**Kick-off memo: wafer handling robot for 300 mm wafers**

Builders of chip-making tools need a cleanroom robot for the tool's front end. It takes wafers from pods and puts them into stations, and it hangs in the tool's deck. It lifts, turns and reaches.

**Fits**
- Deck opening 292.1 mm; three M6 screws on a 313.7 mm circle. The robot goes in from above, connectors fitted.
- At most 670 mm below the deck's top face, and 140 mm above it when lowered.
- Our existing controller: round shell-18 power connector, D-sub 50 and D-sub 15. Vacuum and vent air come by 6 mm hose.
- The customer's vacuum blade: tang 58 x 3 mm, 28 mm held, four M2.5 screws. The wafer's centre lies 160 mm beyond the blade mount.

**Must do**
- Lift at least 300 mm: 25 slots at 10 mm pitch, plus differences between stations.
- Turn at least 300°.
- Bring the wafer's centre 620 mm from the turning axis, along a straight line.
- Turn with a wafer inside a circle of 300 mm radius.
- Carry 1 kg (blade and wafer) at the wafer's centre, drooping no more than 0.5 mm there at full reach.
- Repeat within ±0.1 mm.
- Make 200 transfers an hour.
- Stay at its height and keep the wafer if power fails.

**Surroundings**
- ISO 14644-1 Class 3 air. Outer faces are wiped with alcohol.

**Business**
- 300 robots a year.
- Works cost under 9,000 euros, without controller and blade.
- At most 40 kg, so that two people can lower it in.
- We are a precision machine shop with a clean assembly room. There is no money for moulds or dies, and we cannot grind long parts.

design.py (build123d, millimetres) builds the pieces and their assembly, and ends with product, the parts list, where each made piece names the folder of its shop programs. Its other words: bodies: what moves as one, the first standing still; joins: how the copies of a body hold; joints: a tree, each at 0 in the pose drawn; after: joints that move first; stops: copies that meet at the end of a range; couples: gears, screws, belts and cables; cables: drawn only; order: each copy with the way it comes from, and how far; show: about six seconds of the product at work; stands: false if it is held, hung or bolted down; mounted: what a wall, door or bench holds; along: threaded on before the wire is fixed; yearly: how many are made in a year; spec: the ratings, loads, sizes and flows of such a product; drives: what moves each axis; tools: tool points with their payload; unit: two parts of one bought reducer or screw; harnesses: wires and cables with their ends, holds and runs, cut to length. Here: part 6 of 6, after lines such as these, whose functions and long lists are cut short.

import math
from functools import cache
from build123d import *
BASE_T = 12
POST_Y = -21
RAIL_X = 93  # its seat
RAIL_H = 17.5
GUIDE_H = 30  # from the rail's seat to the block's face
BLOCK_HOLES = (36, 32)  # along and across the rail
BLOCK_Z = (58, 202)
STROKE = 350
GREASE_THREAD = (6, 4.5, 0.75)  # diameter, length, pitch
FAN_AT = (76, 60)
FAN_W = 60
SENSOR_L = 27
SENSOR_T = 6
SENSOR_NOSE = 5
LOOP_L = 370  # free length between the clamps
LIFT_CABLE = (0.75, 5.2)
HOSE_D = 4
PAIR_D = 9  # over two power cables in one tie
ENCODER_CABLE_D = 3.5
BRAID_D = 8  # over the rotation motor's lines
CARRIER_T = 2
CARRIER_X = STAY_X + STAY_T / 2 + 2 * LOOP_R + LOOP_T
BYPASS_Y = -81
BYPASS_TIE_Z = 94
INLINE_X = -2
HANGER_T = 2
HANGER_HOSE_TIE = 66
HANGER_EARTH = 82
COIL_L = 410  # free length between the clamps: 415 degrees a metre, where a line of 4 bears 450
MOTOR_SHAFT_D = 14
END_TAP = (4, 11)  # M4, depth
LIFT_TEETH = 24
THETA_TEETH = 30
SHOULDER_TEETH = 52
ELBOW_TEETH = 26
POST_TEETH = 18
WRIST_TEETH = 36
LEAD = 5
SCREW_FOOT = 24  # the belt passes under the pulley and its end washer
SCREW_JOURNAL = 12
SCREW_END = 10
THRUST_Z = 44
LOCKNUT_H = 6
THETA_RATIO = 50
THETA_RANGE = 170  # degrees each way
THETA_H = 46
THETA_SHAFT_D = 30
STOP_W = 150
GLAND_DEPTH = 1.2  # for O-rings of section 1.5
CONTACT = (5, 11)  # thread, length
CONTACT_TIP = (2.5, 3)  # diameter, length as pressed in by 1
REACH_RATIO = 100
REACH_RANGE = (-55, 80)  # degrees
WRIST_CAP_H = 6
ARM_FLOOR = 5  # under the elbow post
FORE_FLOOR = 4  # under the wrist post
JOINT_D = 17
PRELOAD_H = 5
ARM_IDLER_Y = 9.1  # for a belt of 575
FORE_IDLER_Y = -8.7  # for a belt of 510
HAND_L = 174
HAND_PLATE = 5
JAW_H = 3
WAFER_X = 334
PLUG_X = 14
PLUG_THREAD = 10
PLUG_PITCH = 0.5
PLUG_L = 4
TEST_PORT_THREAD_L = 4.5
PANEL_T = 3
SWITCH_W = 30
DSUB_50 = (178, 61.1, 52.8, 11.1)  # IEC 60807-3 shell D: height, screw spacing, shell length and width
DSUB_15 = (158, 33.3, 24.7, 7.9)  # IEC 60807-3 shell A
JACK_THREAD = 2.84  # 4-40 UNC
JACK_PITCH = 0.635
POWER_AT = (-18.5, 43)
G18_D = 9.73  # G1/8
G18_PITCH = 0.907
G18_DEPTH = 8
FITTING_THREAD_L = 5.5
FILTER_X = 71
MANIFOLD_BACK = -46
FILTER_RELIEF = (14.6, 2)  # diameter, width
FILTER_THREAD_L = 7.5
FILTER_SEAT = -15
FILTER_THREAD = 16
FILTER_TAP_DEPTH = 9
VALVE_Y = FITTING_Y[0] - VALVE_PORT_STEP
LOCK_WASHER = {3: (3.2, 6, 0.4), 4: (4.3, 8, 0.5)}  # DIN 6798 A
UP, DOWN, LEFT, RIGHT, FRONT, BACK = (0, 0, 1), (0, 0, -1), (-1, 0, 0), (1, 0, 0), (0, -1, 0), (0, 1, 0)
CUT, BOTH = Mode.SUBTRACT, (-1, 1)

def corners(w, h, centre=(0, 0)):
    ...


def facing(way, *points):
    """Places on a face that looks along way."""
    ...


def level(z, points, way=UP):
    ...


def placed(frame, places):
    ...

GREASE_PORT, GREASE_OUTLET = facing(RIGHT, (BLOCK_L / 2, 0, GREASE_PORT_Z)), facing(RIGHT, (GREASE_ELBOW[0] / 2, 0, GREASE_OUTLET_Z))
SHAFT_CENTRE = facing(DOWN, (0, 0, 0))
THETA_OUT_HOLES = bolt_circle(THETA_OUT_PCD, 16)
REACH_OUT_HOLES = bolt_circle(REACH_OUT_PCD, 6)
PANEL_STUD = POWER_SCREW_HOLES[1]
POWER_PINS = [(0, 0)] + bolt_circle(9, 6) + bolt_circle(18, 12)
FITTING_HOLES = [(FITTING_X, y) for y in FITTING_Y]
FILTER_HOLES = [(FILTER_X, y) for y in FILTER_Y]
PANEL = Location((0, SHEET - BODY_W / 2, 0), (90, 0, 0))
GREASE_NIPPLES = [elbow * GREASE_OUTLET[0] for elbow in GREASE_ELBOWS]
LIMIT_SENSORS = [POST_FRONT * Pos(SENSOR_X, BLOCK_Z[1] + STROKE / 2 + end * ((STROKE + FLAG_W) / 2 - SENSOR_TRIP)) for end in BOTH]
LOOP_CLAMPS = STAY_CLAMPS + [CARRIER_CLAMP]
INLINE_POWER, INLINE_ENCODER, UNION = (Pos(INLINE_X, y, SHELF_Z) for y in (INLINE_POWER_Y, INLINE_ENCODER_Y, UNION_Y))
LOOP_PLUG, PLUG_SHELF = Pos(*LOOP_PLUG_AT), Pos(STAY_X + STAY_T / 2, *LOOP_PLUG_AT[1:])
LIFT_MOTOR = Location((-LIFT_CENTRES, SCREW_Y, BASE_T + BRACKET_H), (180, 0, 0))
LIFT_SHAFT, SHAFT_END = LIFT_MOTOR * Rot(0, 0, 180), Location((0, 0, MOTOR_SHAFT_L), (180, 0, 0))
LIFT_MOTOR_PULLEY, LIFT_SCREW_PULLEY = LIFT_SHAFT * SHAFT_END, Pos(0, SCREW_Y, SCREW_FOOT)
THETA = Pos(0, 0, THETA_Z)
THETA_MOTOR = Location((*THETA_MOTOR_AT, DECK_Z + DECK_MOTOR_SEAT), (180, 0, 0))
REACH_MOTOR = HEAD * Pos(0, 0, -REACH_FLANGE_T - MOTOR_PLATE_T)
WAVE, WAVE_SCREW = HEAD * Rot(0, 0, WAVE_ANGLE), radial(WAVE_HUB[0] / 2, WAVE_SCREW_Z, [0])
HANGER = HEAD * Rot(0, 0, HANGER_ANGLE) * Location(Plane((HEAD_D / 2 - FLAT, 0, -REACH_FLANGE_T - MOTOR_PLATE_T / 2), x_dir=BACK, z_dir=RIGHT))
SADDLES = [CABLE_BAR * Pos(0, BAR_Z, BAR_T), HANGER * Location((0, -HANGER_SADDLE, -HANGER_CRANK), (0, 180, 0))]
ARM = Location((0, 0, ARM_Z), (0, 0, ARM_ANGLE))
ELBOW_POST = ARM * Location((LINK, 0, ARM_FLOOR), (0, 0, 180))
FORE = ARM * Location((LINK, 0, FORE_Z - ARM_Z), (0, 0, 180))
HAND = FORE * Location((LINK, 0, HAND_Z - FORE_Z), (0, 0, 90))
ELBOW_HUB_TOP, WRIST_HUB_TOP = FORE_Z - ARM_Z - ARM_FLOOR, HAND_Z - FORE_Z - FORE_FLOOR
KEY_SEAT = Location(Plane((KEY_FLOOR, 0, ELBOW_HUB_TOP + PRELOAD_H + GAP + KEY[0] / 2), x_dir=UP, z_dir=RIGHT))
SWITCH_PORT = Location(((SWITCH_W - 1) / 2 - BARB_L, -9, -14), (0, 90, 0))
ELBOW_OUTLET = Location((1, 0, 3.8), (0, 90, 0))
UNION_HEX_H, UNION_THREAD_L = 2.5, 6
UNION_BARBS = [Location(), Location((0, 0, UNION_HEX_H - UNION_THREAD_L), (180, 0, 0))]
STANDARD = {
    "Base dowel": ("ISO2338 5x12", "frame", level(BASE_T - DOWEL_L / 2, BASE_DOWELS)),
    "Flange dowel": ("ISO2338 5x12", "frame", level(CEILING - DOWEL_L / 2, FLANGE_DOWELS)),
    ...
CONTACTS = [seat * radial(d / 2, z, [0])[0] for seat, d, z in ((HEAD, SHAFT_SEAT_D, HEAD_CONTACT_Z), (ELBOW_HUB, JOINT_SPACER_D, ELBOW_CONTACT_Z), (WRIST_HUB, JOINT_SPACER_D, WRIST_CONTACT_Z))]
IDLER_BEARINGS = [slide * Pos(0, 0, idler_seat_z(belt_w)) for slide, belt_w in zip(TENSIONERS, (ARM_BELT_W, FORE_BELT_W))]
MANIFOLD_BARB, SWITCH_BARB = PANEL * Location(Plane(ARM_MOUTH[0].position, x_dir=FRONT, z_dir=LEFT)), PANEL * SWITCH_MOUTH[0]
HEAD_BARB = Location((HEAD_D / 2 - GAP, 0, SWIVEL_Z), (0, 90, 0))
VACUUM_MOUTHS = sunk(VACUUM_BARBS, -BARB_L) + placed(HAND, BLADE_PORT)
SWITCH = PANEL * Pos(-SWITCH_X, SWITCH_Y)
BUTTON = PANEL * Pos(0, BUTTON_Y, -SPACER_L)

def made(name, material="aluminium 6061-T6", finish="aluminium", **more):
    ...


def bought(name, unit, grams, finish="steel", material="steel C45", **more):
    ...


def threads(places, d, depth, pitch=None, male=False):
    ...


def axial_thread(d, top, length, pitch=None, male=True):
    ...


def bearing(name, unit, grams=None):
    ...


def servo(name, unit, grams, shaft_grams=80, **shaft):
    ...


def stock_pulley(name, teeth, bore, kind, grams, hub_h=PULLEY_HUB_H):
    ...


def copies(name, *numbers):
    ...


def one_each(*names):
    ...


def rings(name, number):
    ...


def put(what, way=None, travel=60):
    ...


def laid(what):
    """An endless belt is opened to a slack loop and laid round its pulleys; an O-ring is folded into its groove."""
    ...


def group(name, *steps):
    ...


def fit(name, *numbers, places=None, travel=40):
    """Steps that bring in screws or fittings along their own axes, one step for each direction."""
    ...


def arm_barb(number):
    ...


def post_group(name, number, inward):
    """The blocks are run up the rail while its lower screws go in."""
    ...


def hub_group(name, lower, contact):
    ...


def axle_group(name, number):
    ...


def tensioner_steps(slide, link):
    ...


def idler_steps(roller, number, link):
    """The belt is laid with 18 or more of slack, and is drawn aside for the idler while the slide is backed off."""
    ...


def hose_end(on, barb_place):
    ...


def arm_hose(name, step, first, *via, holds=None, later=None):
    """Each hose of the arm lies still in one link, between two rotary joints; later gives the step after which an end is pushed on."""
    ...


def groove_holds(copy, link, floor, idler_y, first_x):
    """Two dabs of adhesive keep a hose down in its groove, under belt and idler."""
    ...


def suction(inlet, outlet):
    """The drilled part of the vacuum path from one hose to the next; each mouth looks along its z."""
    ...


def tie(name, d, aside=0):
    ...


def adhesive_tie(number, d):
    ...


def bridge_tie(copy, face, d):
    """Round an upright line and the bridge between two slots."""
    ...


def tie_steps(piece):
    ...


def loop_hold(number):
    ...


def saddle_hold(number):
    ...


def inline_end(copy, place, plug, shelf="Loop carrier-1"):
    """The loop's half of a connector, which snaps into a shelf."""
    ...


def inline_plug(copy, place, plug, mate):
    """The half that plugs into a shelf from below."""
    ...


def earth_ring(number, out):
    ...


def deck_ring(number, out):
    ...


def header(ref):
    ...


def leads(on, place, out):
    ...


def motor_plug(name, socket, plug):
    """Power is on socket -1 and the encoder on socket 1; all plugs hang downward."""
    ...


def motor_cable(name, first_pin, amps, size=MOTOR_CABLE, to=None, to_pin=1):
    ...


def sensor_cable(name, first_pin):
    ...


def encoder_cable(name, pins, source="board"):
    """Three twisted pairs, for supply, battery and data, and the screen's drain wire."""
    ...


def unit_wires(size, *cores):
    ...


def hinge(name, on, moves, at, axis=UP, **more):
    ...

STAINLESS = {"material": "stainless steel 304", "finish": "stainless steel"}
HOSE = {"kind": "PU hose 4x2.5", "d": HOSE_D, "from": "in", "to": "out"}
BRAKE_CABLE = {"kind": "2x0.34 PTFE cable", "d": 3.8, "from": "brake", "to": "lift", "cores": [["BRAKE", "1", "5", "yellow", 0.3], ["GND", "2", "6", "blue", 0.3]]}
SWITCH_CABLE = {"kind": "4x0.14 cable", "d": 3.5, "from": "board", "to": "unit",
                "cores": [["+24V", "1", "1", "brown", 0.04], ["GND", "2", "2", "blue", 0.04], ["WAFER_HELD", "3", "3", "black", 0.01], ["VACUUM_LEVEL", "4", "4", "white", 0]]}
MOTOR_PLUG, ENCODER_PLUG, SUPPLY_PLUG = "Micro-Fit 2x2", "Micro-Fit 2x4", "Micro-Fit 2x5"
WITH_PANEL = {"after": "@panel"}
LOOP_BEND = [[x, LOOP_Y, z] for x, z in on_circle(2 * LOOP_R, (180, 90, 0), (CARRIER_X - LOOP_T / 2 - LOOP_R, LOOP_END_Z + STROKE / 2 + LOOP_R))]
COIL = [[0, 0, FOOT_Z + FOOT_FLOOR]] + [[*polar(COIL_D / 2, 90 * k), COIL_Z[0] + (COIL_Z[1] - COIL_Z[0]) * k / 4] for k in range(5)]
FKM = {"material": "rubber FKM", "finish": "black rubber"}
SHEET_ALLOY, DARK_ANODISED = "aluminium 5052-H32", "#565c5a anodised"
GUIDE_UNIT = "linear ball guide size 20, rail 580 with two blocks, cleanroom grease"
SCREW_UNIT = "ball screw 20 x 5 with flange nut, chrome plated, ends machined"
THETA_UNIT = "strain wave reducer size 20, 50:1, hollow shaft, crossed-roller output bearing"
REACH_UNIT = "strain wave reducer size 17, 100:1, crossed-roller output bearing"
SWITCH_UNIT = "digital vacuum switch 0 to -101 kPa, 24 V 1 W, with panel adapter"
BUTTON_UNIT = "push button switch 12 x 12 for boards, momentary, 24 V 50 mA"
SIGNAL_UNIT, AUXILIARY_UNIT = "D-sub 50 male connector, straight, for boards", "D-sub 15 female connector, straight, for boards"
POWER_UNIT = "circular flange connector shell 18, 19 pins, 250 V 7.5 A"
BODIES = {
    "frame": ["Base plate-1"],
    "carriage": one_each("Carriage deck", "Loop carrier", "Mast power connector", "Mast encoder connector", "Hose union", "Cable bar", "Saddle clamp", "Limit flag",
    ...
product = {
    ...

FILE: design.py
    "pieces": {
        **made("Base plate"), **made("Left post"), **made("Right post"), **made("Cable stay"), **made("Top flange"), **made("Mast collar"),
        **made("Seal ring", "UHMW-PE", "white plastic"), **made("Foam ring", "foam", "black rubber"),
        **made("Front cover", SHEET_ALLOY), **made("Rear cover", SHEET_ALLOY), **made("Connector panel"), **made("Board plate", SHEET_ALLOY),
        **made("Loop clamp", "acetal (POM)", "white plastic"), **made("Junction board", "FR4", "green plastic"),
        **made("Manifold", threads=threads(level(FILTER_SEAT, FILTER_HOLES), FILTER_THREAD, FILTER_TAP_DEPTH, 1) + threads(level(0, FITTING_HOLES), G18_D, G18_DEPTH, G18_PITCH)),
        **made("Filter cap", threads=axial_thread(FILTER_THREAD, -FILTER_RELIEF[1], FILTER_THREAD_L - FILTER_RELIEF[1], 1)),
        **made("Finger guard", SHEET_ALLOY, "black anodised"), **made("Loop carrier", SHEET_ALLOY), **made("Cable hanger", SHEET_ALLOY), **made("Plug bracket", SHEET_ALLOY),
        **made("Lift bracket"), **made("Lift motor mount"), **made("Bearing retainer"), **made("Carriage deck"), **made("Carriage cheek"), **made("Rotation stop"),
        **made("Mast foot"), **made("Cable sleeve", "acetal (POM)", "white plastic"), **made("Mast tube", **STAINLESS), **made("Mast cap", **STAINLESS),
        **made("Mast head"), **made("Motor plate"), **made("Inner shaft", **STAINLESS), **made("Shoulder pulley"),
        **made("Upper arm"), **made("Upper arm lid"), **made("Shoulder bridge", **STAINLESS), **made("Elbow under cap"), **made("Elbow hub"), **made("Post pulley"),
        **made("Elbow post", **STAINLESS, threads=axial_thread(JOINT_D, ELBOW_HUB_TOP + PRELOAD_H, PRELOAD_H, 1)),
        **made("Wrist post", **STAINLESS, threads=axial_thread(JOINT_D, WRIST_HUB_TOP + PRELOAD_H, PRELOAD_H, 1)),
        **made("Preload nut", **STAINLESS, threads=axial_thread(JOINT_D, PRELOAD_H, PRELOAD_H, 1, male=False)),
        **made("Elbow spacer", **STAINLESS), **made("Wrist spacer", **STAINLESS), **made("Tensioner", **STAINLESS), **made("Idler"), **made("Fore tensioner", **STAINLESS), **made("Fore idler"),
        **made("Forearm"), **made("Forearm lid"), **made("Elbow cap"), **made("Wrist under cap"), **made("Wrist hub"),
        **made("Hand", finish=DARK_ANODISED), **made("Hand cover", finish=DARK_ANODISED),
        **made("Wrist plate", finish=DARK_ANODISED), **made("Channel strip", SHEET_ALLOY, DARK_ANODISED),
        **made("Wrist cap", threads=threads(level(WRIST_CAP_H, [(PLUG_X, 0)]), PLUG_THREAD, TEST_PORT_THREAD_L, PLUG_PITCH)),
        **made("Test plug", **STAINLESS, threads=axial_thread(PLUG_THREAD, -GLAND_DEPTH, PLUG_L - GLAND_DEPTH, PLUG_PITCH)),
        **made("Cable bar", SHEET_ALLOY), **made("Limit flag", "steel DC01", "zinc steel"), **made("Saddle clamp", "acetal (POM)", "white plastic"),
        **made("Stop tube"), **made("Panel bracket"), **made("Stop dog", "stainless steel 420", "stainless steel"), **made("Reach stud", **STAINLESS),

        **bought("Guide rail", GUIDE_UNIT, 1280),
        **bought("Guide block", GUIDE_UNIT, 300, threads=threads(level(GUIDE_H, corners(*BLOCK_HOLES)), 5, 7) + threads(GREASE_PORT, *GREASE_THREAD)),
        **bought("Grease elbow", "grease elbow adapter M6x0.75, 90 degrees, taper thread", 6, **STAINLESS,
                 threads=threads([Location()], *GREASE_THREAD, male=True) + threads(GREASE_OUTLET, *GREASE_THREAD)),
        **bought("Grease nipple", "grease nipple DIN 71412 A M6x0.75, extended, 34 long", 7, **STAINLESS, threads=threads([Location()], *GREASE_THREAD, male=True)),
        **bought("Ball screw", SCREW_UNIT, 1250, threads=axial_thread(SCREW_JOURNAL, THRUST_Z - SCREW_FOOT, 7, 1) + threads(SHAFT_CENTRE, *END_TAP)),
        **bought("Ball nut", SCREW_UNIT, 340),
        **servo("Lift motor", "AC servo motor 200 V 400 W, 1.27 N m, 3000 rpm, absolute encoder, 24 V spring brake", 1700, threads=threads(placed(SHAFT_END, SHAFT_CENTRE), *END_TAP)),
        **servo("Rotation motor", "AC servo motor 200 V 200 W, 0.64 N m, 3000 rpm, absolute encoder", 820),
        **servo("Reach motor", "AC servo motor 200 V 200 W, 0.64 N m, 3000 rpm, absolute encoder", 820),
        **bought("Rotation reducer case", THETA_UNIT, 700),
        **bought("Rotation reducer output", THETA_UNIT, 480, threads=threads(level(THETA_H, THETA_OUT_HOLES), 3, 8)),
        **bought("Rotation reducer input", THETA_UNIT, 200),
        **bought("Reach reducer case", REACH_UNIT, 450),
        **bought("Reach reducer output", REACH_UNIT, 180, threads=threads(level(0, REACH_OUT_HOLES), 4, 8)),
        **bought("Reach reducer input", REACH_UNIT, 50, threads=threads(WAVE_SCREW, 4, 5)),
        **stock_pulley("Lift motor pulley", LIFT_TEETH, MOTOR_SHAFT_D, "plain, with keyway", 33), **stock_pulley("Lift screw pulley", LIFT_TEETH, SCREW_END, "flanged, with keyway", 31, hub_h=0),
        **stock_pulley("Rotation motor pulley", THETA_TEETH, MOTOR_SHAFT_D, "plain", 53), **stock_pulley("Rotation input pulley", THETA_TEETH, THETA_SHAFT_D, "flanged", 45),
        **bought("Lift belt", "timing belt HTD 250-5M-9, polyurethane", 9, "black rubber", "rubber PU"),
        **bought("Rotation belt", "timing belt HTD 340-5M-9, polyurethane", 12, "black rubber", "rubber PU"),
        **bought("Upper arm belt", "timing belt HTD 575-5M-15, high-torque class, polyurethane with carbon cords", 33, "black rubber", "rubber PU"),
        **bought("Forearm belt", "timing belt HTD 510-5M-12, high-torque class, polyurethane with carbon cords", 24, "black rubber", "rubber PU"),
        **bearing("Thrust bearing", "angular contact ball bearing 7201 B, 12 x 32 x 10, 40 degrees", (25, 11)), **bearing("Shoulder bearing", "ball bearing 6806, 30 x 42 x 7", (16, 10)),
        **bearing("Top bearing", "BEARING 6900"), **bearing("Idler bearing", "BEARING 6000"),
        **bearing("Joint bearing", "angular contact ball bearing 71903, 17 x 30 x 7, sealed, matched for preload back to back", (11, 6)),
        **bought("Bumper", "urethane bumper ring 34 x 24 x 10, 60 Shore D", 5, "black rubber", "rubber PU"),
        **bought("Rotation buffer", "urethane buffer sleeve 12 x 6.2 x 56, 60 Shore D", 5.5, "black rubber", "rubber PU"),
        **bought("Reach buffer", "urethane buffer disc 15 x 6, 95 Shore A", 1.3, "black rubber", "rubber PU"),
        **bought("Earthing contact", "sprung earthing plunger M5 x 11 with silver-graphite tip, 2 N", 1.4, **STAINLESS, threads=axial_thread(CONTACT[0], CONTACT_TIP[1] + CONTACT[1], CONTACT[1])),
        **bought("Post key", "parallel key DIN 6885 A 4 x 4 x 14", 1.6, **STAINLESS),
        **bought("Drive key", "parallel key DIN 6885 A 5 x 5 x 18", 3.3), **bought("Spindle key", "parallel key DIN 6885 A 3 x 3 x 10", 0.7),
        **bought("End washer", "countersunk shaft end washer 20 x 3 for M4", 6.5, **STAINLESS),
        **bought("Thrust nut", "self-locking bearing locknut M12x1", 10, threads=axial_thread(SCREW_JOURNAL, LOCKNUT_H, LOCKNUT_H, 1, male=False)),
        **bought("Limit sensor", "inductive proximity sensor 27 x 10 x 6, range 3, NPN normally closed, 24 V 0.3 W, with lead", 5, "#d9a400 plastic", "PBT-GF30"),
        **bought("Loop power connector", "Micro-Fit 2x5 panel-mount connector housing with crimp pins", 2.5, "black plastic", "PBT-GF30 V0"),
        **bought("Mast power connector", "Micro-Fit 2x2 panel-mount connector housing with crimp pins", 1, "black plastic", "PBT-GF30 V0"),
        **bought("Mast encoder connector", "Micro-Fit 2x4 panel-mount connector housing with crimp pins", 2, "black plastic", "PBT-GF30 V0"),
        **bought("Hose union", "bulkhead barb union M5 for hose 4", 2, **STAINLESS, threads=axial_thread(5, 0, UNION_THREAD_L)),
        **bought("Post plug", "ball expander sealing plug 5 x 5", 0.6, **STAINLESS),
        **bought("Tie mount", "cable tie mount 14 x 9 for a screw M3", 0.4, "white plastic", "PA6"),
        **bought("Adhesive tie mount", "self-adhesive cable tie mount 13 x 13", 0.4, "white plastic", "PA6"),
        **bought("Fan", "fan 60 x 60 x 15, 24 V 2 W", 45, "black plastic", "PBT-GF30"),
        **bought("Vacuum switch bezel", SWITCH_UNIT, 6, "black plastic", "acetal (POM)"),
        **bought("Vacuum switch", SWITCH_UNIT, 45, "light grey plastic", "PBT-GF30"),
        **bought("Vacuum switch display", SWITCH_UNIT, 1, "#1c1216 plastic", "PC"),
        **bought("Brake switch", BUTTON_UNIT, 2, "black plastic", "PA6"), **bought("Brake button", BUTTON_UNIT, 1, "#e6b800 plastic", "ABS"),
        **bought("Signal connector shell", SIGNAL_UNIT, 7, "zinc steel", "steel DC01", threads=threads(level(0, [(side * DSUB_50[1] / 2, 0) for side in BOTH]), JACK_THREAD, 5, JACK_PITCH)),
        **bought("Signal connector insert", SIGNAL_UNIT, 10, "#3a2f14 plastic", "PBT-GF30 V0"),
        **bought("Auxiliary connector shell", AUXILIARY_UNIT, 6, "zinc steel", "steel DC01", threads=threads(level(0, [(side * DSUB_15[1] / 2, 0) for side in BOTH]), JACK_THREAD, 5, JACK_PITCH)),
        **bought("Auxiliary connector insert", AUXILIARY_UNIT, 4, "black plastic", "PBT-GF30 V0"),
        **bought("Jack screw", "D-sub jack screw 4-40", 1, "zinc steel", "brass C360", threads=axial_thread(JACK_THREAD, 0, 5.5, JACK_PITCH)),
        **bought("Power connector shell", POWER_UNIT, 20, "aluminium", "aluminium 6061-T6"), **bought("Power connector insert", POWER_UNIT, 18, "black plastic", "PBT-GF30 V0"),
        **bought("Board spacer", "spacer 4.5 x 2.2 x 6.5", 0.7, "brass", "brass C360"),
        **bought("Push-in fitting", "push-in fitting G1/8 for hose 6, with sealing ring", 12, "chrome", "brass CW617N", threads=axial_thread(G18_D, 0, FITTING_THREAD_L, G18_PITCH)),
        **bought("Filter element", "porous filter element 10 x 12, 5 um", 1, "white plastic", "HDPE"),
        **bought("Solenoid valve", "3/2 solenoid valve for vacuum, normally open, flange mounted with gasket, 24 V 2.5 W", 45, "black plastic", "PBT-GF30"),
        **bought("Manifold barb", "elbow barb fitting M5 for hose 4", 3, **STAINLESS, threads=axial_thread(5, 0, 3)),
        **bought("Branch barb", "barb fitting M5 for hose 4", 1.5, **STAINLESS, threads=axial_thread(5, 0, 3)),
        **bought("Arm barb", "barb fitting M3 for hose 4", 0.6, **STAINLESS, threads=axial_thread(3, 0, 3)),
        **bought("Head barb", "elbow barb fitting M3 for hose 4", 1.5, **STAINLESS, threads=axial_thread(3, 0, 3)),
        **{name: {"bought": size, **(FKM if size.startswith("ORING") else STAINLESS)} for name, (size, _, _) in STANDARD.items()},
        **bought("Stop pin", "hardened dowel pin ISO 8734 8 x 26", 10, material="bearing steel 100Cr6"),
        **bought("Bridge dowel", "hardened stainless dowel pin ISO 8734 4 x 12", 1.2, "stainless steel", "stainless steel 420"),
        **bought("Stop rod", "through-hardened ground pin 6 h6 x 150", 33, material="bearing steel 100Cr6"),
        **bought("Earth lock washer", "serrated lock washer DIN 6798 A 4.3", 0.1, **STAINLESS), **bought("Deck earth washer", "serrated lock washer DIN 6798 A 4.3", 0.1, **STAINLESS),
        **bought("Mast earth washer", "serrated lock washer DIN 6798 A 3.2", 0.06, **STAINLESS),
        **bought("Upper idler washer", "thick washer DIN 7349 4.3", 1.2, **STAINLESS), **bought("Fore idler washer", "thick washer DIN 7349 4.3", 1.2, **STAINLESS),
        **bought("Panel earth washer", "serrated lock washer DIN 6798 A 3.2", 0.06, **STAINLESS), **bought("Skirt lock washer", "serrated lock washer DIN 6798 A 3.2", 0.06, **STAINLESS),
    },
    "bodies": {body: names + [f"{name}-{k + 1}" for name, (_, on, places) in STANDARD.items() if on == body for k in range(len(places))] for body, names in BODIES.items()},
    "joins": [
        ["Mast cap-1", "Mast tube-1", "weld"],  # TIG in the bevel, polished flush
        ["Channel strip-1", "Hand-1", "glue"], *[[mount, "Connector panel-1", "glue"] for mount in copies("Adhesive tie mount", 1, 2)], ["Adhesive tie mount-3", "Lift motor case-1", "glue"],
        ["Stop pin-1", "Mast foot-1", "press"], ["Mast dowel-1", "Mast foot-1", "press"],
        *[[dowel, "Base plate-1", "press"] for dowel in copies("Base dowel", 1, 2)],
        *[[dowel, "Left post-1", "press"] for dowel in copies("Flange dowel", 1, 2)],
        *[[dowel, "Inner shaft-1", "press"] for dowel in copies("Bridge dowel", 1, 2, 3)],
        ["Bumper-1", "Bearing retainer-1", "glue"], ["Bumper-2", "Stop tube-1", "glue"], *[[pad, "Upper arm-1", "glue"] for pad in copies("Reach buffer", 1, 2)],
        *[[f"Filter element-{k}", f"Filter cap-{k}", "press"] for k in (1, 2)],
        ["Reach stud-1", "Mast cap-1", "press"], ["Post plug-1", "Elbow post-1", "press"], ["Post plug-2", "Wrist post-1", "press"],
        *[[f"Earthing contact-{k}", seat, "glue"] for k, seat in enumerate(one_each("Mast head", "Elbow hub", "Wrist hub"), 1)],  # set to depth with conductive thread locker
        ["Mast power connector-1", "Loop carrier-1", "snap"], ["Mast encoder connector-1", "Loop carrier-1", "snap"], ["Loop power connector-1", "Plug bracket-1", "snap"],
        ["Top bearing inner-1", "Ball screw-1", "press"], ["Shoulder bearing inner-1", "Inner shaft-1", "press"],
        *[[f"Joint bearing outer-{k}", f"{joint} hub-1", "press"] for k, joint in enumerate(("Elbow", "Elbow", "Wrist", "Wrist"), 1)],
        *[[f"Idler bearing outer-{k}", roller, "press"] for k, roller in enumerate(("Idler-1", "Fore idler-1"), 1)],  # every pressed bearing ring also lies against a shoulder or is shut in
        ["Vacuum switch bezel-1", "Connector panel-1", "snap"], ["Vacuum switch-1", "Vacuum switch bezel-1", "snap"],
        ["Vacuum switch display-1", "Vacuum switch-1", "glue"],  # as it comes from the switch's maker
        ["Blade O-ring-1", "Hand-1", "press"],  # pushed into its gland by hand, and gripped there until a blade squeezes it
        *[[name, "Junction board-1", "solder"] for name in one_each("Brake switch", "Signal connector insert", "Auxiliary connector insert")],
    ],
    # The lift's range is from bumper to bumper, and 0 is parked on the lower one; at work it keeps within the 332 between the over-travel sensors.
    # The turning ranges are the controller's; each buffered stop begins 2 degrees beyond.
    "joints": [
        {"name": "lift", "type": "slide", "on": "frame", "moves": "carriage", "at": [RAIL_X - RAIL_H / 2, POST_Y, BLOCK_Z[0]], "axis": list(UP), "range": [0, STROKE]},
        hinge("rotation", "carriage", "mast", THETA, range=[-THETA_RANGE, THETA_RANGE]),
        hinge("reach", "mast", "upper arm", ARM, DOWN, range=list(REACH_RANGE)),
        hinge("elbow", "upper arm", "forearm", FORE, DOWN, range=[-2 * angle for angle in reversed(REACH_RANGE)]),
        hinge("wrist", "forearm", "hand", HAND, DOWN, range=list(REACH_RANGE)),
        hinge("lift screw", "frame", "lift screw", LIFT_SCREW_PULLEY, DOWN),
        hinge("lift motor", "frame", "lift rotor", LIFT_MOTOR, DOWN),
        hinge("rotation input", "carriage", "rotation input", THETA),
        hinge("rotation motor", "carriage", "rotation rotor", THETA_MOTOR),
        hinge("reach motor", "mast", "reach rotor", REACH_MOTOR, DOWN),
        hinge("upper idler", "upper arm", "upper idler", IDLER_BEARINGS[0], DOWN),
        hinge("fore idler", "forearm", "fore idler", IDLER_BEARINGS[1], DOWN),
        {"name": "brake release", "type": "slide", "on": "frame", "moves": "button", "at": list(BUTTON.position), "axis": list(BACK), "range": [0, 1]},
    ],
    "stops": [{"joint": "lift", "at": 0, "between": ["Ball nut-1", "Bumper-1"]}, {"joint": "lift", "at": STROKE, "between": ["Ball nut-1", "Bumper-2"]}],
    "couples": [
        {"follows": "lift screw", "drive": "lift", "ratio": 360 / LEAD, "between": ["Ball screw-1", "Ball nut-1"], "unit": True},
        {"follows": "lift motor", "drive": "lift screw", "between": ["Lift motor pulley-1", "Lift screw pulley-1"], "belt": "Lift belt-1"},
        {"follows": "rotation input", "drive": "rotation", "ratio": -THETA_RATIO, "between": ["Rotation reducer input-1", "Rotation reducer output-1"], "unit": True},
        {"follows": "rotation motor", "drive": "rotation input", "between": ["Rotation motor pulley-1", "Rotation input pulley-1"], "belt": "Rotation belt-1"},
        {"follows": "reach motor", "drive": "reach", "ratio": -REACH_RATIO, "between": ["Reach reducer input-1", "Reach reducer output-1"], "unit": True},
        # Each link swings round a pulley that stands on the body before it, so the next joint turns the other way and the hand runs straight.
        {"follows": "elbow", "drive": "reach", "ratio": -SHOULDER_TEETH / ELBOW_TEETH, "between": ["Elbow hub-1", "Shoulder pulley-1"], "belt": "Upper arm belt-1"},
        {"follows": "wrist", "drive": "elbow", "ratio": -POST_TEETH / WRIST_TEETH, "between": ["Wrist hub-1", "Post pulley-1"], "belt": "Forearm belt-1"},
        # Both belts are open; each idler runs on its belt's back, and so turns as on a crossed one
        {"follows": "upper idler", "drive": "elbow", "between": ["Idler-1", "Elbow hub-1"], "belt": "Upper arm belt-1", "crossed": True},
        {"follows": "fore idler", "drive": "wrist", "between": ["Fore idler-1", "Wrist hub-1"], "belt": "Forearm belt-1", "crossed": True},
    ],
    # Lift: 1.27 N m on a lead of 5 at 90 % is 1430 N, and 3000 rpm is 250 mm/s. Rotation: 0.64 N m x 50 at 70 % is 22 N m, at 360 degrees a second.
    # Reach: 0.64 N m x 100 at 60 % would be 38 N m, and is limited to the reducer's 24. Both turning peaks are the reducers' limits.
    "drives": [
        {"joint": "lift", "by": ["Lift motor case-1", "Lift motor shaft-1"], "rated": 1400, "peak": 4200, "speed": 250, "brake": True},
        {"joint": "rotation", "by": ["Rotation motor case-1", "Rotation motor shaft-1"], "rated": 22, "peak": 56, "speed": 360, "brake": False},
        {"joint": "reach", "by": ["Reach motor case-1", "Reach motor shaft-1"], "rated": 24, "peak": 54, "speed": 180, "brake": False},
    ],
    "tools": [{"on": "Hand-1", "at": list((HAND * Pos(WAFER_X, 0, HAND_PLATE + JAW_H)).position), "payload_kg": 1}],
    "stands": False,
    "mounted": ["Top flange-1"],  # at work it hangs by its flange in the deck of a tool
    # Supplies, all from the controller, which stands apart and holds the drives with their overload trips, the fuses and the emergency stop:
    #   round connector, by Inlet: lift motor 200 V 2.6 A, earth to the base and to each motor;
    #     on through the plug on the stay, by Main: rotation motor 200 V 1.6 A, earth to the carriage;
    #     reach motor 200 V 1.6 A on through the carriage's shelf, and earth on to the mast (Mast);
    #     earth from the base to the panel (Panel earth), and by lock washers to the covers
    #   D-sub 50: 24 V 0.7 A to the junction board, fused there; encoder data, brake and valve commands, vacuum, fan and over-travel signals
    #   junction board: three encoders 5 V 0.1 A each, with a 3.6 V cell for their turn counts (Lift encoder, Main, Mast);
    #     lift brake 24 V 0.3 A, freed by the controller or the yellow button, and cut off against 28 V (Inlet); valve 24 V 0.1 A (Valve leads);
    #     fan 24 V 0.08 A (Fan leads); vacuum switch 24 V 0.04 A (Switch leads); two over-travel sensors 24 V 0.01 A (Sensor leads);
    #     24 V, by a fuse of its own, and spare lines on to the D-sub 15
    #   the valve's coil vents the hand, so the wafer stays held without 24 V or command; a drive that is off shorts its motor, so the freed mast sinks slowly
    #   upper fitting: vacuum, 61 to 81 kPa below ambient; lower fitting: vent air
    "harnesses": [
        arm_hose("Upper arm hose", "Shoulder pulley screw-1", 1, 56, "near", 42, "far", 25,
                 holds=groove_holds("Upper arm-1", ARM, ARM_FLOOR, ARM_IDLER_Y, 86), later={"in": "@bridge"}),
        arm_hose("Forearm hose", "Post pulley-1", 3, 98, FORE * Pos(45, -16, 24), FORE * Pos(64, -16, 13), FORE * Pos(80, 2, 9), "near", 34, "far", 25,
                 holds=groove_holds("Forearm-1", FORE, FORE_FLOOR, FORE_IDLER_Y, 94)),
        arm_hose("Hand hose", "Arm barb-5", 5, 90, later={"out": "@wrist cap"}),
        {"name": "Switch hose", "after": "Vacuum switch-1",
         "ends": {"in": hose_end("Branch barb-1", SWITCH_BARB), "out": hose_end("Vacuum switch-1", SWITCH * SWITCH_PORT)},
         "holds": {"lower": adhesive_tie(1, HOSE_D), "upper": adhesive_tie(2, HOSE_D)},
         "runs": [["in", 97, "lower", 91, "upper", 85, "out"]], "cables": [HOSE]},
        {"name": "Panel earth", "after": "@panel",
         "ends": {"base": earth_ring(2, LEFT),
                  "panel": {"on": "Panel earth nut-1", "by": "ring M3", "at": list((PANEL * Pos(*PANEL_STUD, -PANEL_T - LOCK_WASHER[3][2])).position), "out": list(LEFT), "row": list(BACK)}},
         "runs": [["base", 75, "panel"]], "wires": [["PE", "base.1", "panel.1", "AWG18 green-yellow"]]},
        # Soldered to the round connector and tested on the bench; its plugs and its earth ring go in through the panel's cut-out.
        {"name": "Inlet", "after": "Power connector shell-1",
         "ends": {"power": {"on": "Power connector insert-1", "by": "solder", "at": list((PANEL * Pos(*POWER_AT, -12)).position), "out": list(BACK),
                            "pins": {str(k): list((PANEL * Pos(*POWER_AT) * Pos(*pin, -12)).position) for k, pin in enumerate(POWER_PINS, 1)}},
                  "earth": earth_ring(1, RIGHT) | WITH_PANEL, "brake": header("J5"), "lift": motor_plug("Lift", -1, "Micro-Fit 2x3") | WITH_PANEL,
                  "loop": inline_plug("Loop power connector-1", LOOP_PLUG, SUPPLY_PLUG, "Main.power") | WITH_PANEL},
         "holds": {hold: tie(f"lift power {place}", PAIR_D) | WITH_PANEL for hold, place in (("front", "front"), ("rear", "rear"), ("mount", "riser"))},
         "runs": [["power", 74, "front", 67, "rear", 51, "mount", 125, "lift"], ["power", 72, "earth"], ["brake", 108, "front"], ["power", 80, "loop"]],
         "wires": [["PE", "power.1", "earth.1", "AWG18 green-yellow"], ["PE", "power.16", "loop.9", "AWG18 flex green-yellow"]],
         "cables": [motor_cable("lift", 2, 2.6, LIFT_CABLE), BRAKE_CABLE, motor_cable("rotation", 8, 1.6, to="loop"), motor_cable("reach", 12, 1.6, to="loop", to_pin=5)]},
        {"name": "Main", "after": "Mast power connector-1",
         "ends": {"power": inline_end("Loop power connector-1", LOOP_PLUG, SUPPLY_PLUG, "Plug bracket-1"),
                  "deck": deck_ring(1, UP) | {"after": "Mast power connector-1"}, "board": header("J4"),
                  "rotation": motor_plug("Rotation", -1, MOTOR_PLUG), "rotation encoder": motor_plug("Rotation", 1, ENCODER_PLUG),
                  "reach": inline_end("Mast power connector-1", INLINE_POWER, MOTOR_PLUG), "reach encoder": inline_end("Mast encoder connector-1", INLINE_ENCODER, ENCODER_PLUG),
                  "in": hose_end("Manifold barb-1", MANIFOLD_BARB * ELBOW_OUTLET) | {"after": "@panel"}, "out": hose_end("Hose union-1", UNION * UNION_BARBS[0])},
         "holds": {"power riser": tie("power riser", BRAID_D),
                   **{name: tie(name, HOSE_D) for name in ("hose floor", "hose riser")}, **{name: tie(name, BRAID_D) for name in ("cheek", "deck edge")},
                   "foot": loop_hold(1), "stay": loop_hold(2), "carrier": loop_hold(3),
                   "web": bridge_tie("Loop carrier-1", *facing(RIGHT, (CARRIER_X + CARRIER_T, BYPASS_Y, BYPASS_TIE_Z)), BRAID_D) | {"row": list(BACK)}},
         "runs": [["power", 36, "power riser", 81, "foot"], ["in", 75, "hose floor", 125, "hose riser", 82, "foot"],
                  ["board", 138, [-25, -108, 165], [-48, -94, 146], [-72, -84, 168], "foot"],
                  {"via": ["foot", 120, "stay", LOOP_L, *LOOP_BEND, "carrier"], "cover": "bonded"},
                  ["carrier", 59, "reach"], ["carrier", 56, "reach encoder"], ["carrier", 63, "out"], ["carrier", 60, "deck"],
                  {"via": ["carrier", 57, "web"], "cover": "bonded"}, {"via": ["web", 138, [18, -50, 52], [34, 0, 46], "cheek", 65, "deck edge"], "cover": "braid"},
                  ["deck edge", 62, "rotation"], ["deck edge", 54, "rotation encoder"]],
         "wires": [["PE", "power.9", "deck.1", "AWG18 flex green-yellow"]],
         "cables": [motor_cable("rotation", 1, 1.6), motor_cable("reach", 5, 1.6),
                    encoder_cable("rotation", range(1, 15, 2)), encoder_cable("reach", range(2, 15, 2)), HOSE]},

        {"name": "Mast", "after": "Hanger screw-1",
         "ends": {"power": inline_plug("Mast power connector-1", INLINE_POWER, MOTOR_PLUG, "Main.reach"),
                  "signal": inline_plug("Mast encoder connector-1", INLINE_ENCODER, ENCODER_PLUG, "Main.reach encoder"),
                  "reach": motor_plug("Reach", -1, MOTOR_PLUG), "reach encoder": motor_plug("Reach", 1, ENCODER_PLUG),
                  "in": hose_end("Hose union-1", UNION * UNION_BARBS[1]) | {"after": "@mast"}, "out": hose_end("Head barb-1", HEAD_BARB * ELBOW_OUTLET),
                  "deck": deck_ring(2, DOWN),
                  "earth": {"on": "Mast earth nut-1", "by": "ring M3", "at": list((HANGER * Pos(0, -HANGER_EARTH, HANGER_T + LOCK_WASHER[3][2])).position),
                            "out": list(DOWN), "row": list(Plane(HANGER).z_dir)}},
         "holds": {"fork": {"at": [INLINE_X / 2, -42, 25], "along": list(BACK)},
                   "bar": saddle_hold(1), "hanger": saddle_hold(2),
                   "head": bridge_tie("Cable hanger-1", HANGER * Pos(0, -HANGER_HOSE_TIE) * Rot(0, 180, 0), HOSE_D)},
         "runs": [["power", 62, "fork"], ["signal", 72, "fork"], ["in", 83, "fork"], ["deck", 80, "fork"], {"via": ["fork", 61, "bar"], "cover": "braid"},
                  ["bar", COIL_L, *COIL, "hanger"], ["hanger", 90, "earth"],
                  ["hanger", 72, "reach"], ["hanger", 72, "reach encoder"], ["hanger", 94, list((HANGER * Pos(0, -118, -30)).position), "head", 127, [42.5, -3, 530], "out"]],
         "wires": [["PE", "deck.1", "earth.1", "AWG18 flex green-yellow"]],
         "cables": [motor_cable("reach", 1, 1.6), encoder_cable("reach", range(1, 8), "signal"), HOSE]},
        {"name": "Lift encoder", "after": "@board plate", "ends": {"board": header("J3"), "lift encoder": motor_plug("Lift", 1, ENCODER_PLUG)},
         "holds": {"front": tie("lift encoder front", ENCODER_CABLE_D), "rear": tie("lift encoder rear", ENCODER_CABLE_D), "motor": adhesive_tie(3, ENCODER_CABLE_D)},
         "runs": [["board", 126, "front", 58, "rear", 96, "motor", 63, "lift encoder"]], "cables": [encoder_cable("lift", range(1, 8))]},
        {"name": "Sensor leads", "after": "@board plate",
         "ends": {"board": header("J9"), **{name: leads(f"Limit sensor-{k + 1}", LIMIT_SENSORS[k] * Pos(0, SENSOR_NOSE - SENSOR_L, SENSOR_T / 2), DOWN) for k, name in enumerate(("low", "high"))}},
         "holds": {f"post {k}": tie(f"sensor {k}", d) for k, d in enumerate((3, 3, 3, 6), 1)},
         "runs": [["high", 39, "post 1", 120, "post 2", 120, "post 3", 120, "post 4", 142, [100, -74, 108], [50, -78, 110], "board"], ["low", 51, "post 4"]],
         "cables": [sensor_cable("low", 1), sensor_cable("high", 4)]},
        {"name": "Fan leads", "after": "@board plate", "ends": {"board": header("J7"), "unit": leads("Fan-1", Pos(FAN_AT[0] - 18, FAN_AT[1] - FAN_W / 2, BASE_T + 4), FRONT)},
         "holds": {name: tie(f"fan {name}", 2.5) for name in ("rear", "front", "riser")}, "runs": [["unit", 36, "rear", 54, "front", 56, "riser", 64, "board"]],
         "wires": unit_wires("AWG26", ("+24V", "red", 0.08), ("GND", "black", 0.08), ("FAN_TACHO", "yellow", 0))},
        {"name": "Valve leads", "after": "@board plate", "ends": {"board": header("J6"), "unit": leads("Solenoid valve-1", PANEL * Pos(FILTER_X, VALVE_Y + 48, MANIFOLD_BACK - 6), UP)},
         "runs": [{"via": ["unit", 90, "board"], "cover": "twisted"}], "wires": unit_wires("AWG24", ("+24V", "red", 0.1), ("VALVE", "black", 0.1))},
        {"name": "Switch leads", "after": "@board plate", "ends": {"board": header("J8"), "unit": leads("Vacuum switch-1", SWITCH * Pos(-9, (1 - SWITCH_W) / 2, -14), DOWN)},
         "runs": [["unit", 78, [-28, -92, 258], "board"]], "cables": [SWITCH_CABLE]},
    ],
    "order": [
        put("Base plate-1"), *fit("Base dowel"),
        *fit("Earth lock washer"), *fit("Earth screw"), *tie_steps("base"), put("Fan-1", UP), *fit("Fan screw"),
        post_group("Left post", 1, RIGHT), put("@left post", UP), post_group("Right post", 2, LEFT), put("@right post", UP), *fit("Flange dowel"),
        *fit("Post screw"),  # those of the right post stay slack, here and in the flange, until the carriage has been run to that end
        put(copies("Limit sensor", 1, 2), FRONT), *fit("Sensor screw"), *tie_steps("post"),
        group("carriage",
              put("Carriage deck-1"), put(one_each("Ball screw", "Ball nut"), DOWN, 540), *fit("Nut flange screw"),
              put(one_each("Rotation reducer case", "Rotation reducer output", "Rotation reducer input"), UP), *fit("Rotation case screw"),
              put(one_each("Rotation motor case", "Rotation motor shaft"), UP), *fit("Rotation motor screw", travel=100), *fit("Rotation motor washer"), *fit("Rotation motor nut"),
              put("Rotation input pulley-1", DOWN), *fit("Input pulley set screw"), laid("Rotation belt-1"), put("Rotation motor pulley-1", DOWN), *fit("Rotation pulley set screw"),
              group("rotation stop", put("Rotation stop-1"), put("Stop dog-1", UP), put(copies("Rotation buffer", 1, 2), UP), *fit("Stop rod", travel=STOP_W + 10), *fit("Stop rod set screw")),
              put("@rotation stop", UP), *fit("Stop screw"), *tie_steps("deck"),
              group("mast foot", put("Mast foot-1"), *fit("Stop pin"), *fit("Mast dowel"), put("Cable sleeve-1", UP, 120), *fit("Sleeve screw")), put("@mast foot", UP, 100), *fit("Foot screw"),
              put("Carriage cheek-1", LEFT), group("right cheek", put("Carriage cheek-2"), put("Limit flag-1", LEFT), *fit("Flag screw")),
              put("@right cheek", RIGHT), *fit("Deck screw"), put("Cable bar-1", DOWN), *fit("Bar screw", travel=14), *tie_steps("cheek"),
              group("lift bearing", put("Lift bracket-1"), put(rings("Thrust bearing", 1), UP), put(rings("Thrust bearing", 2), UP), put("Bearing retainer-1", UP), *fit("Retainer screw"), put("Bumper-1", UP)),
              put("@lift bearing", DOWN, 80), put("Thrust nut-1", DOWN), put("Spindle key-1", RIGHT), put("Lift screw pulley-1", DOWN),
              put("End washer-1", DOWN), *fit("Spindle end screw"), *fit("Screw pulley set screw"), put(rings("Top bearing", 1), UP)),
        put("@carriage", UP, 620),  # each cheek's shoulders are clamped to its blocks while their screws are tightened
        *[step for first in (1, 5, 9, 13) for step in fit("Block screw", *range(first, first + 4), travel=18)], *fit("Grease nipple", places=GREASE_NIPPLES),
        *fit("Bracket screw"), laid("Lift belt-1"), group("motor mount", put("Lift motor mount-1"), *tie_steps("motor mount")), put("@motor mount", LEFT, 80),
        group("lift motor",
              put(one_each("Lift motor case", "Lift motor shaft")), put("Adhesive tie mount-3", FRONT), put("Drive key-1", LEFT), put("Lift motor pulley-1", DOWN),
              put("End washer-2", DOWN), *fit("Motor end screw"), *fit("Lift pulley set screw")),
        put("@lift motor", UP, 100), *fit("Lift motor screw", travel=150), *fit("Motor mount screw"),
        group("mast",
              put(one_each("Reach reducer case", "Reach reducer output", "Reach reducer input")), *fit("Shaft dowel"),
              group("inner shaft", put("Inner shaft-1"), *fit("Bridge dowel")), put("@inner shaft", UP), *fit("Shaft screw", travel=80),
              group("mast head", put("Mast head-1"), laid(copies("Shoulder O-ring", 1, 2))), put("@mast head", UP, 100),
              put(rings("Shoulder bearing", 1), UP), *fit("Earthing contact", 1, places=CONTACTS), put("Head barb-1", RIGHT, 10),
              put("Motor plate-1", DOWN), *fit("Reach case screw"), put(one_each("Reach motor case", "Reach motor shaft"), DOWN), *fit("Reach motor screw", travel=100),
              *fit("Reach input set screw"),
              group("hanger", put("Cable hanger-1"), *fit("Mast earth screw"), *fit("Mast earth washer"), *fit("Mast earth nut")),
              put("@hanger", tuple(Plane(HANGER).z_dir)), *fit("Hanger screw"), *fit("Saddle clamp", 2, places=SADDLES), *fit("Upper saddle screw"),
              group("mast tube", put("Mast tube-1"), put("Mast cap-1", UP), put("Reach stud-1", UP)), put("@mast tube", UP, 510), *fit("Head screw")),
        put("@mast", UP, 470), *fit("Mast screw", travel=12), put("Saddle clamp-1", FRONT), *fit("Lower saddle screw", travel=20),
        put("Loop carrier-1", FRONT), *fit("Carrier screw"), *fit("Deck earth washer"), *fit("Deck earth screw"), put("Hose union-1", UP), *fit("Union nut"),
        group("stay", put("Cable stay-1"), *tie_steps("stay"), put(copies("Panel bracket", 1, 2), RIGHT), *fit("Panel bracket screw"),
              put("Plug bracket-1", RIGHT), *fit("Plug bracket screw")),
        put("@stay", FRONT), *fit("Stay screw"),
        group("flange",
              put("Top flange-1"), put("Seal ring-1", UP), put("Foam ring-1", UP), put("Mast collar-1", UP), *fit("Collar screw"),
              put("Stop tube-1", DOWN), *fit("Stop tube screw", travel=120), put("Bumper-2", DOWN), *fit("Levelling screw")),
        put("@flange", UP, 180), *fit("Flange screw"),
        group("upper arm",
              put("Upper arm-1"), put(copies("Reach buffer", 1, 2), DOWN), axle_group("Elbow", 1), put("@elbow post", UP), put("Elbow under cap-1", DOWN), *fit("Elbow post screw"),
              hub_group("Elbow", 1, 2), put("@elbow hub", UP, 80), put("Preload nut-1", UP), *fit("Post key", places=[ELBOW_POST * KEY_SEAT], travel=10), *tensioner_steps("Tensioner-1", "Upper")),
        put("@upper arm", UP), put("Shoulder pulley-1", UP), *fit("Shoulder pulley screw"), laid("Upper arm belt-1"), *idler_steps("Idler-1", 1, "Upper"), *fit("Bridge O-ring"),
        group("bridge", put("Shoulder bridge-1"), *arm_barb(1)), put("@bridge", UP), *fit("Bridge centre screw"), *fit("Bridge end screw"),
        put("Upper arm lid-1", UP), *fit("Upper lid screw"),
        group("forearm",
              put("Forearm-1"), axle_group("Wrist", 2), put("@wrist post", UP), put("Wrist under cap-1", DOWN), *fit("Wrist post screw"),
              hub_group("Wrist", 3, 3), put("@wrist hub", UP, 80), put("Preload nut-2", UP), *tensioner_steps("Fore tensioner-1", "Fore")),
        put("@forearm", UP), *fit("Forearm screw"), put("Post pulley-1", UP), *fit("Post pulley set screw", travel=10), laid("Forearm belt-1"), *idler_steps("Fore idler-1", 2, "Fore"),
        group("forearm lid", put("Forearm lid-1"), put("Elbow cap-1", UP), *fit("Elbow cap screw"), laid("Elbow O-ring-1"), *arm_barb(3)), put("@forearm lid", UP), *fit("Fore lid screw"),
        group("hand", put("Hand-1"), put("Channel strip-1", DOWN), *arm_barb(6), *fit("Riser plug", travel=10), *fit("Blade O-ring"), *fit("Blade screw")), put("@hand", UP),
        *fit("Hand washer"), *fit("Hand screw"), put("Wrist plate-1", UP),
        group("wrist cap", put("Wrist cap-1"), laid("Wrist O-ring-1"), *arm_barb(5), *fit("Test plug O-ring"), put("Test plug-1", UP)), put("@wrist cap", UP), *fit("Wrist cap screw"),
        put("Hand cover-1", UP), *fit("Hand cover screw"),
        put(one_each("Mast power connector", "Mast encoder connector", "Loop power connector"), UP, 20),
        group("panel",
              put("Manifold-1"), *fit("Gallery plug"), put("Manifold barb-1", LEFT), put("Branch barb-1", UP), *tie_steps("manifold"), put("Solenoid valve-1", BACK), *fit("Valve screw"),
              *fit("Element O-ring"), *fit("Filter O-ring"),
              *[step for k in (1, 2) for step in (group(f"filter {k}", put(f"Filter cap-{k}"), put(f"Filter element-{k}", BACK)), put(f"@filter {k}", FRONT))],
              put("Connector panel-1", FRONT), *fit("Panel fixing screw", 1, 2),
              put(copies("Adhesive tie mount", 1, 2), BACK), put("Finger guard-1", BACK), *fit("Guard screw"), *fit("Guard nut"), put(copies("Push-in fitting", 1, 2), FRONT),
              put(one_each("Power connector shell", "Power connector insert"), FRONT), *fit("Socket screw"),
              *fit("Panel earth screw"), *fit("Panel earth washer"), *fit("Panel earth nut"),
              put(one_each("Vacuum switch bezel", "Vacuum switch", "Vacuum switch display"), FRONT)),
        put("@panel", FRONT, 100), *fit("Manifold screw"), *fit("Panel fixing screw", 3, 4),
        *fit("Loop clamp", places=LOOP_CLAMPS, travel=10), *fit("Stay clamp screw"), *fit("Carrier clamp screw", travel=20),
        group("board plate",
              put("Board plate-1"), *fit("Board screw"), put(copies("Board spacer", *range(1, 7)), BACK),
              group("board", put("Junction board-1"), put(one_each("Brake switch", "Brake button"), FRONT),
                    put(one_each("Signal connector shell", "Signal connector insert"), FRONT), put(one_each("Auxiliary connector shell", "Auxiliary connector insert"), FRONT)),
              put("@board", BACK), *fit("Board nut"), put(copies("Jack screw", 1, 2, 3, 4), FRONT)),
        put("@board plate", FRONT), *fit("Plate screw"),
        put("Front cover-1", FRONT, 200), put("Rear cover-1", BACK, 200), *fit("Seam screw"), *fit("Skirt lock washer"), *fit("Skirt screw"), *fit("Panel screw"), *fit("Long panel screw"),
    ],
    "show": [
        {"move": {"lift": 60}, "seconds": 0.4},  # under the slot
        {"move": {"reach": 75}, "seconds": 0.9},
        {"move": {"lift": 70}, "seconds": 0.3},  # pick
        {"move": {"reach": -30}, "seconds": 1},
        {"move": {"rotation": -130, "lift": 340}, "seconds": 1.5},
        {"move": {"reach": 75}, "seconds": 1},
        {"move": {"lift": 330}, "seconds": 0.3},  # place
        {"move": {"reach": 0}, "seconds": 0.8},
        {"move": {"rotation": 0, "lift": 0}, "seconds": 1.5},
    ],
    "spec": {
        "grams": 34500,  # the robot alone, without controller and blade
        "size": [None, None, 730], "wafer": 300, "volts": 200, "watts": 800, "range_c": [15, 35],
        "mates": [["Top flange-1", "PCD 313.7"], ["Manifold-1", "G1/8"]],
        "flows": [suction(inlet, outlet) for outlet, inlet in zip(VACUUM_MOUTHS[::2], VACUUM_MOUTHS[1::2])],  # manifold, union, shoulder, elbow, wrist, hand
        # The rated 1 kg acts at the wafer's centre, on the user's blade; twice that at the hand's tip bends the wrist as much
        "loads": [{"on": "Hand-1", "newtons": 20, "way": list(DOWN), "at": list((HAND * Pos(HAND_L, 0, HAND_PLATE)).position)}],
    },
}
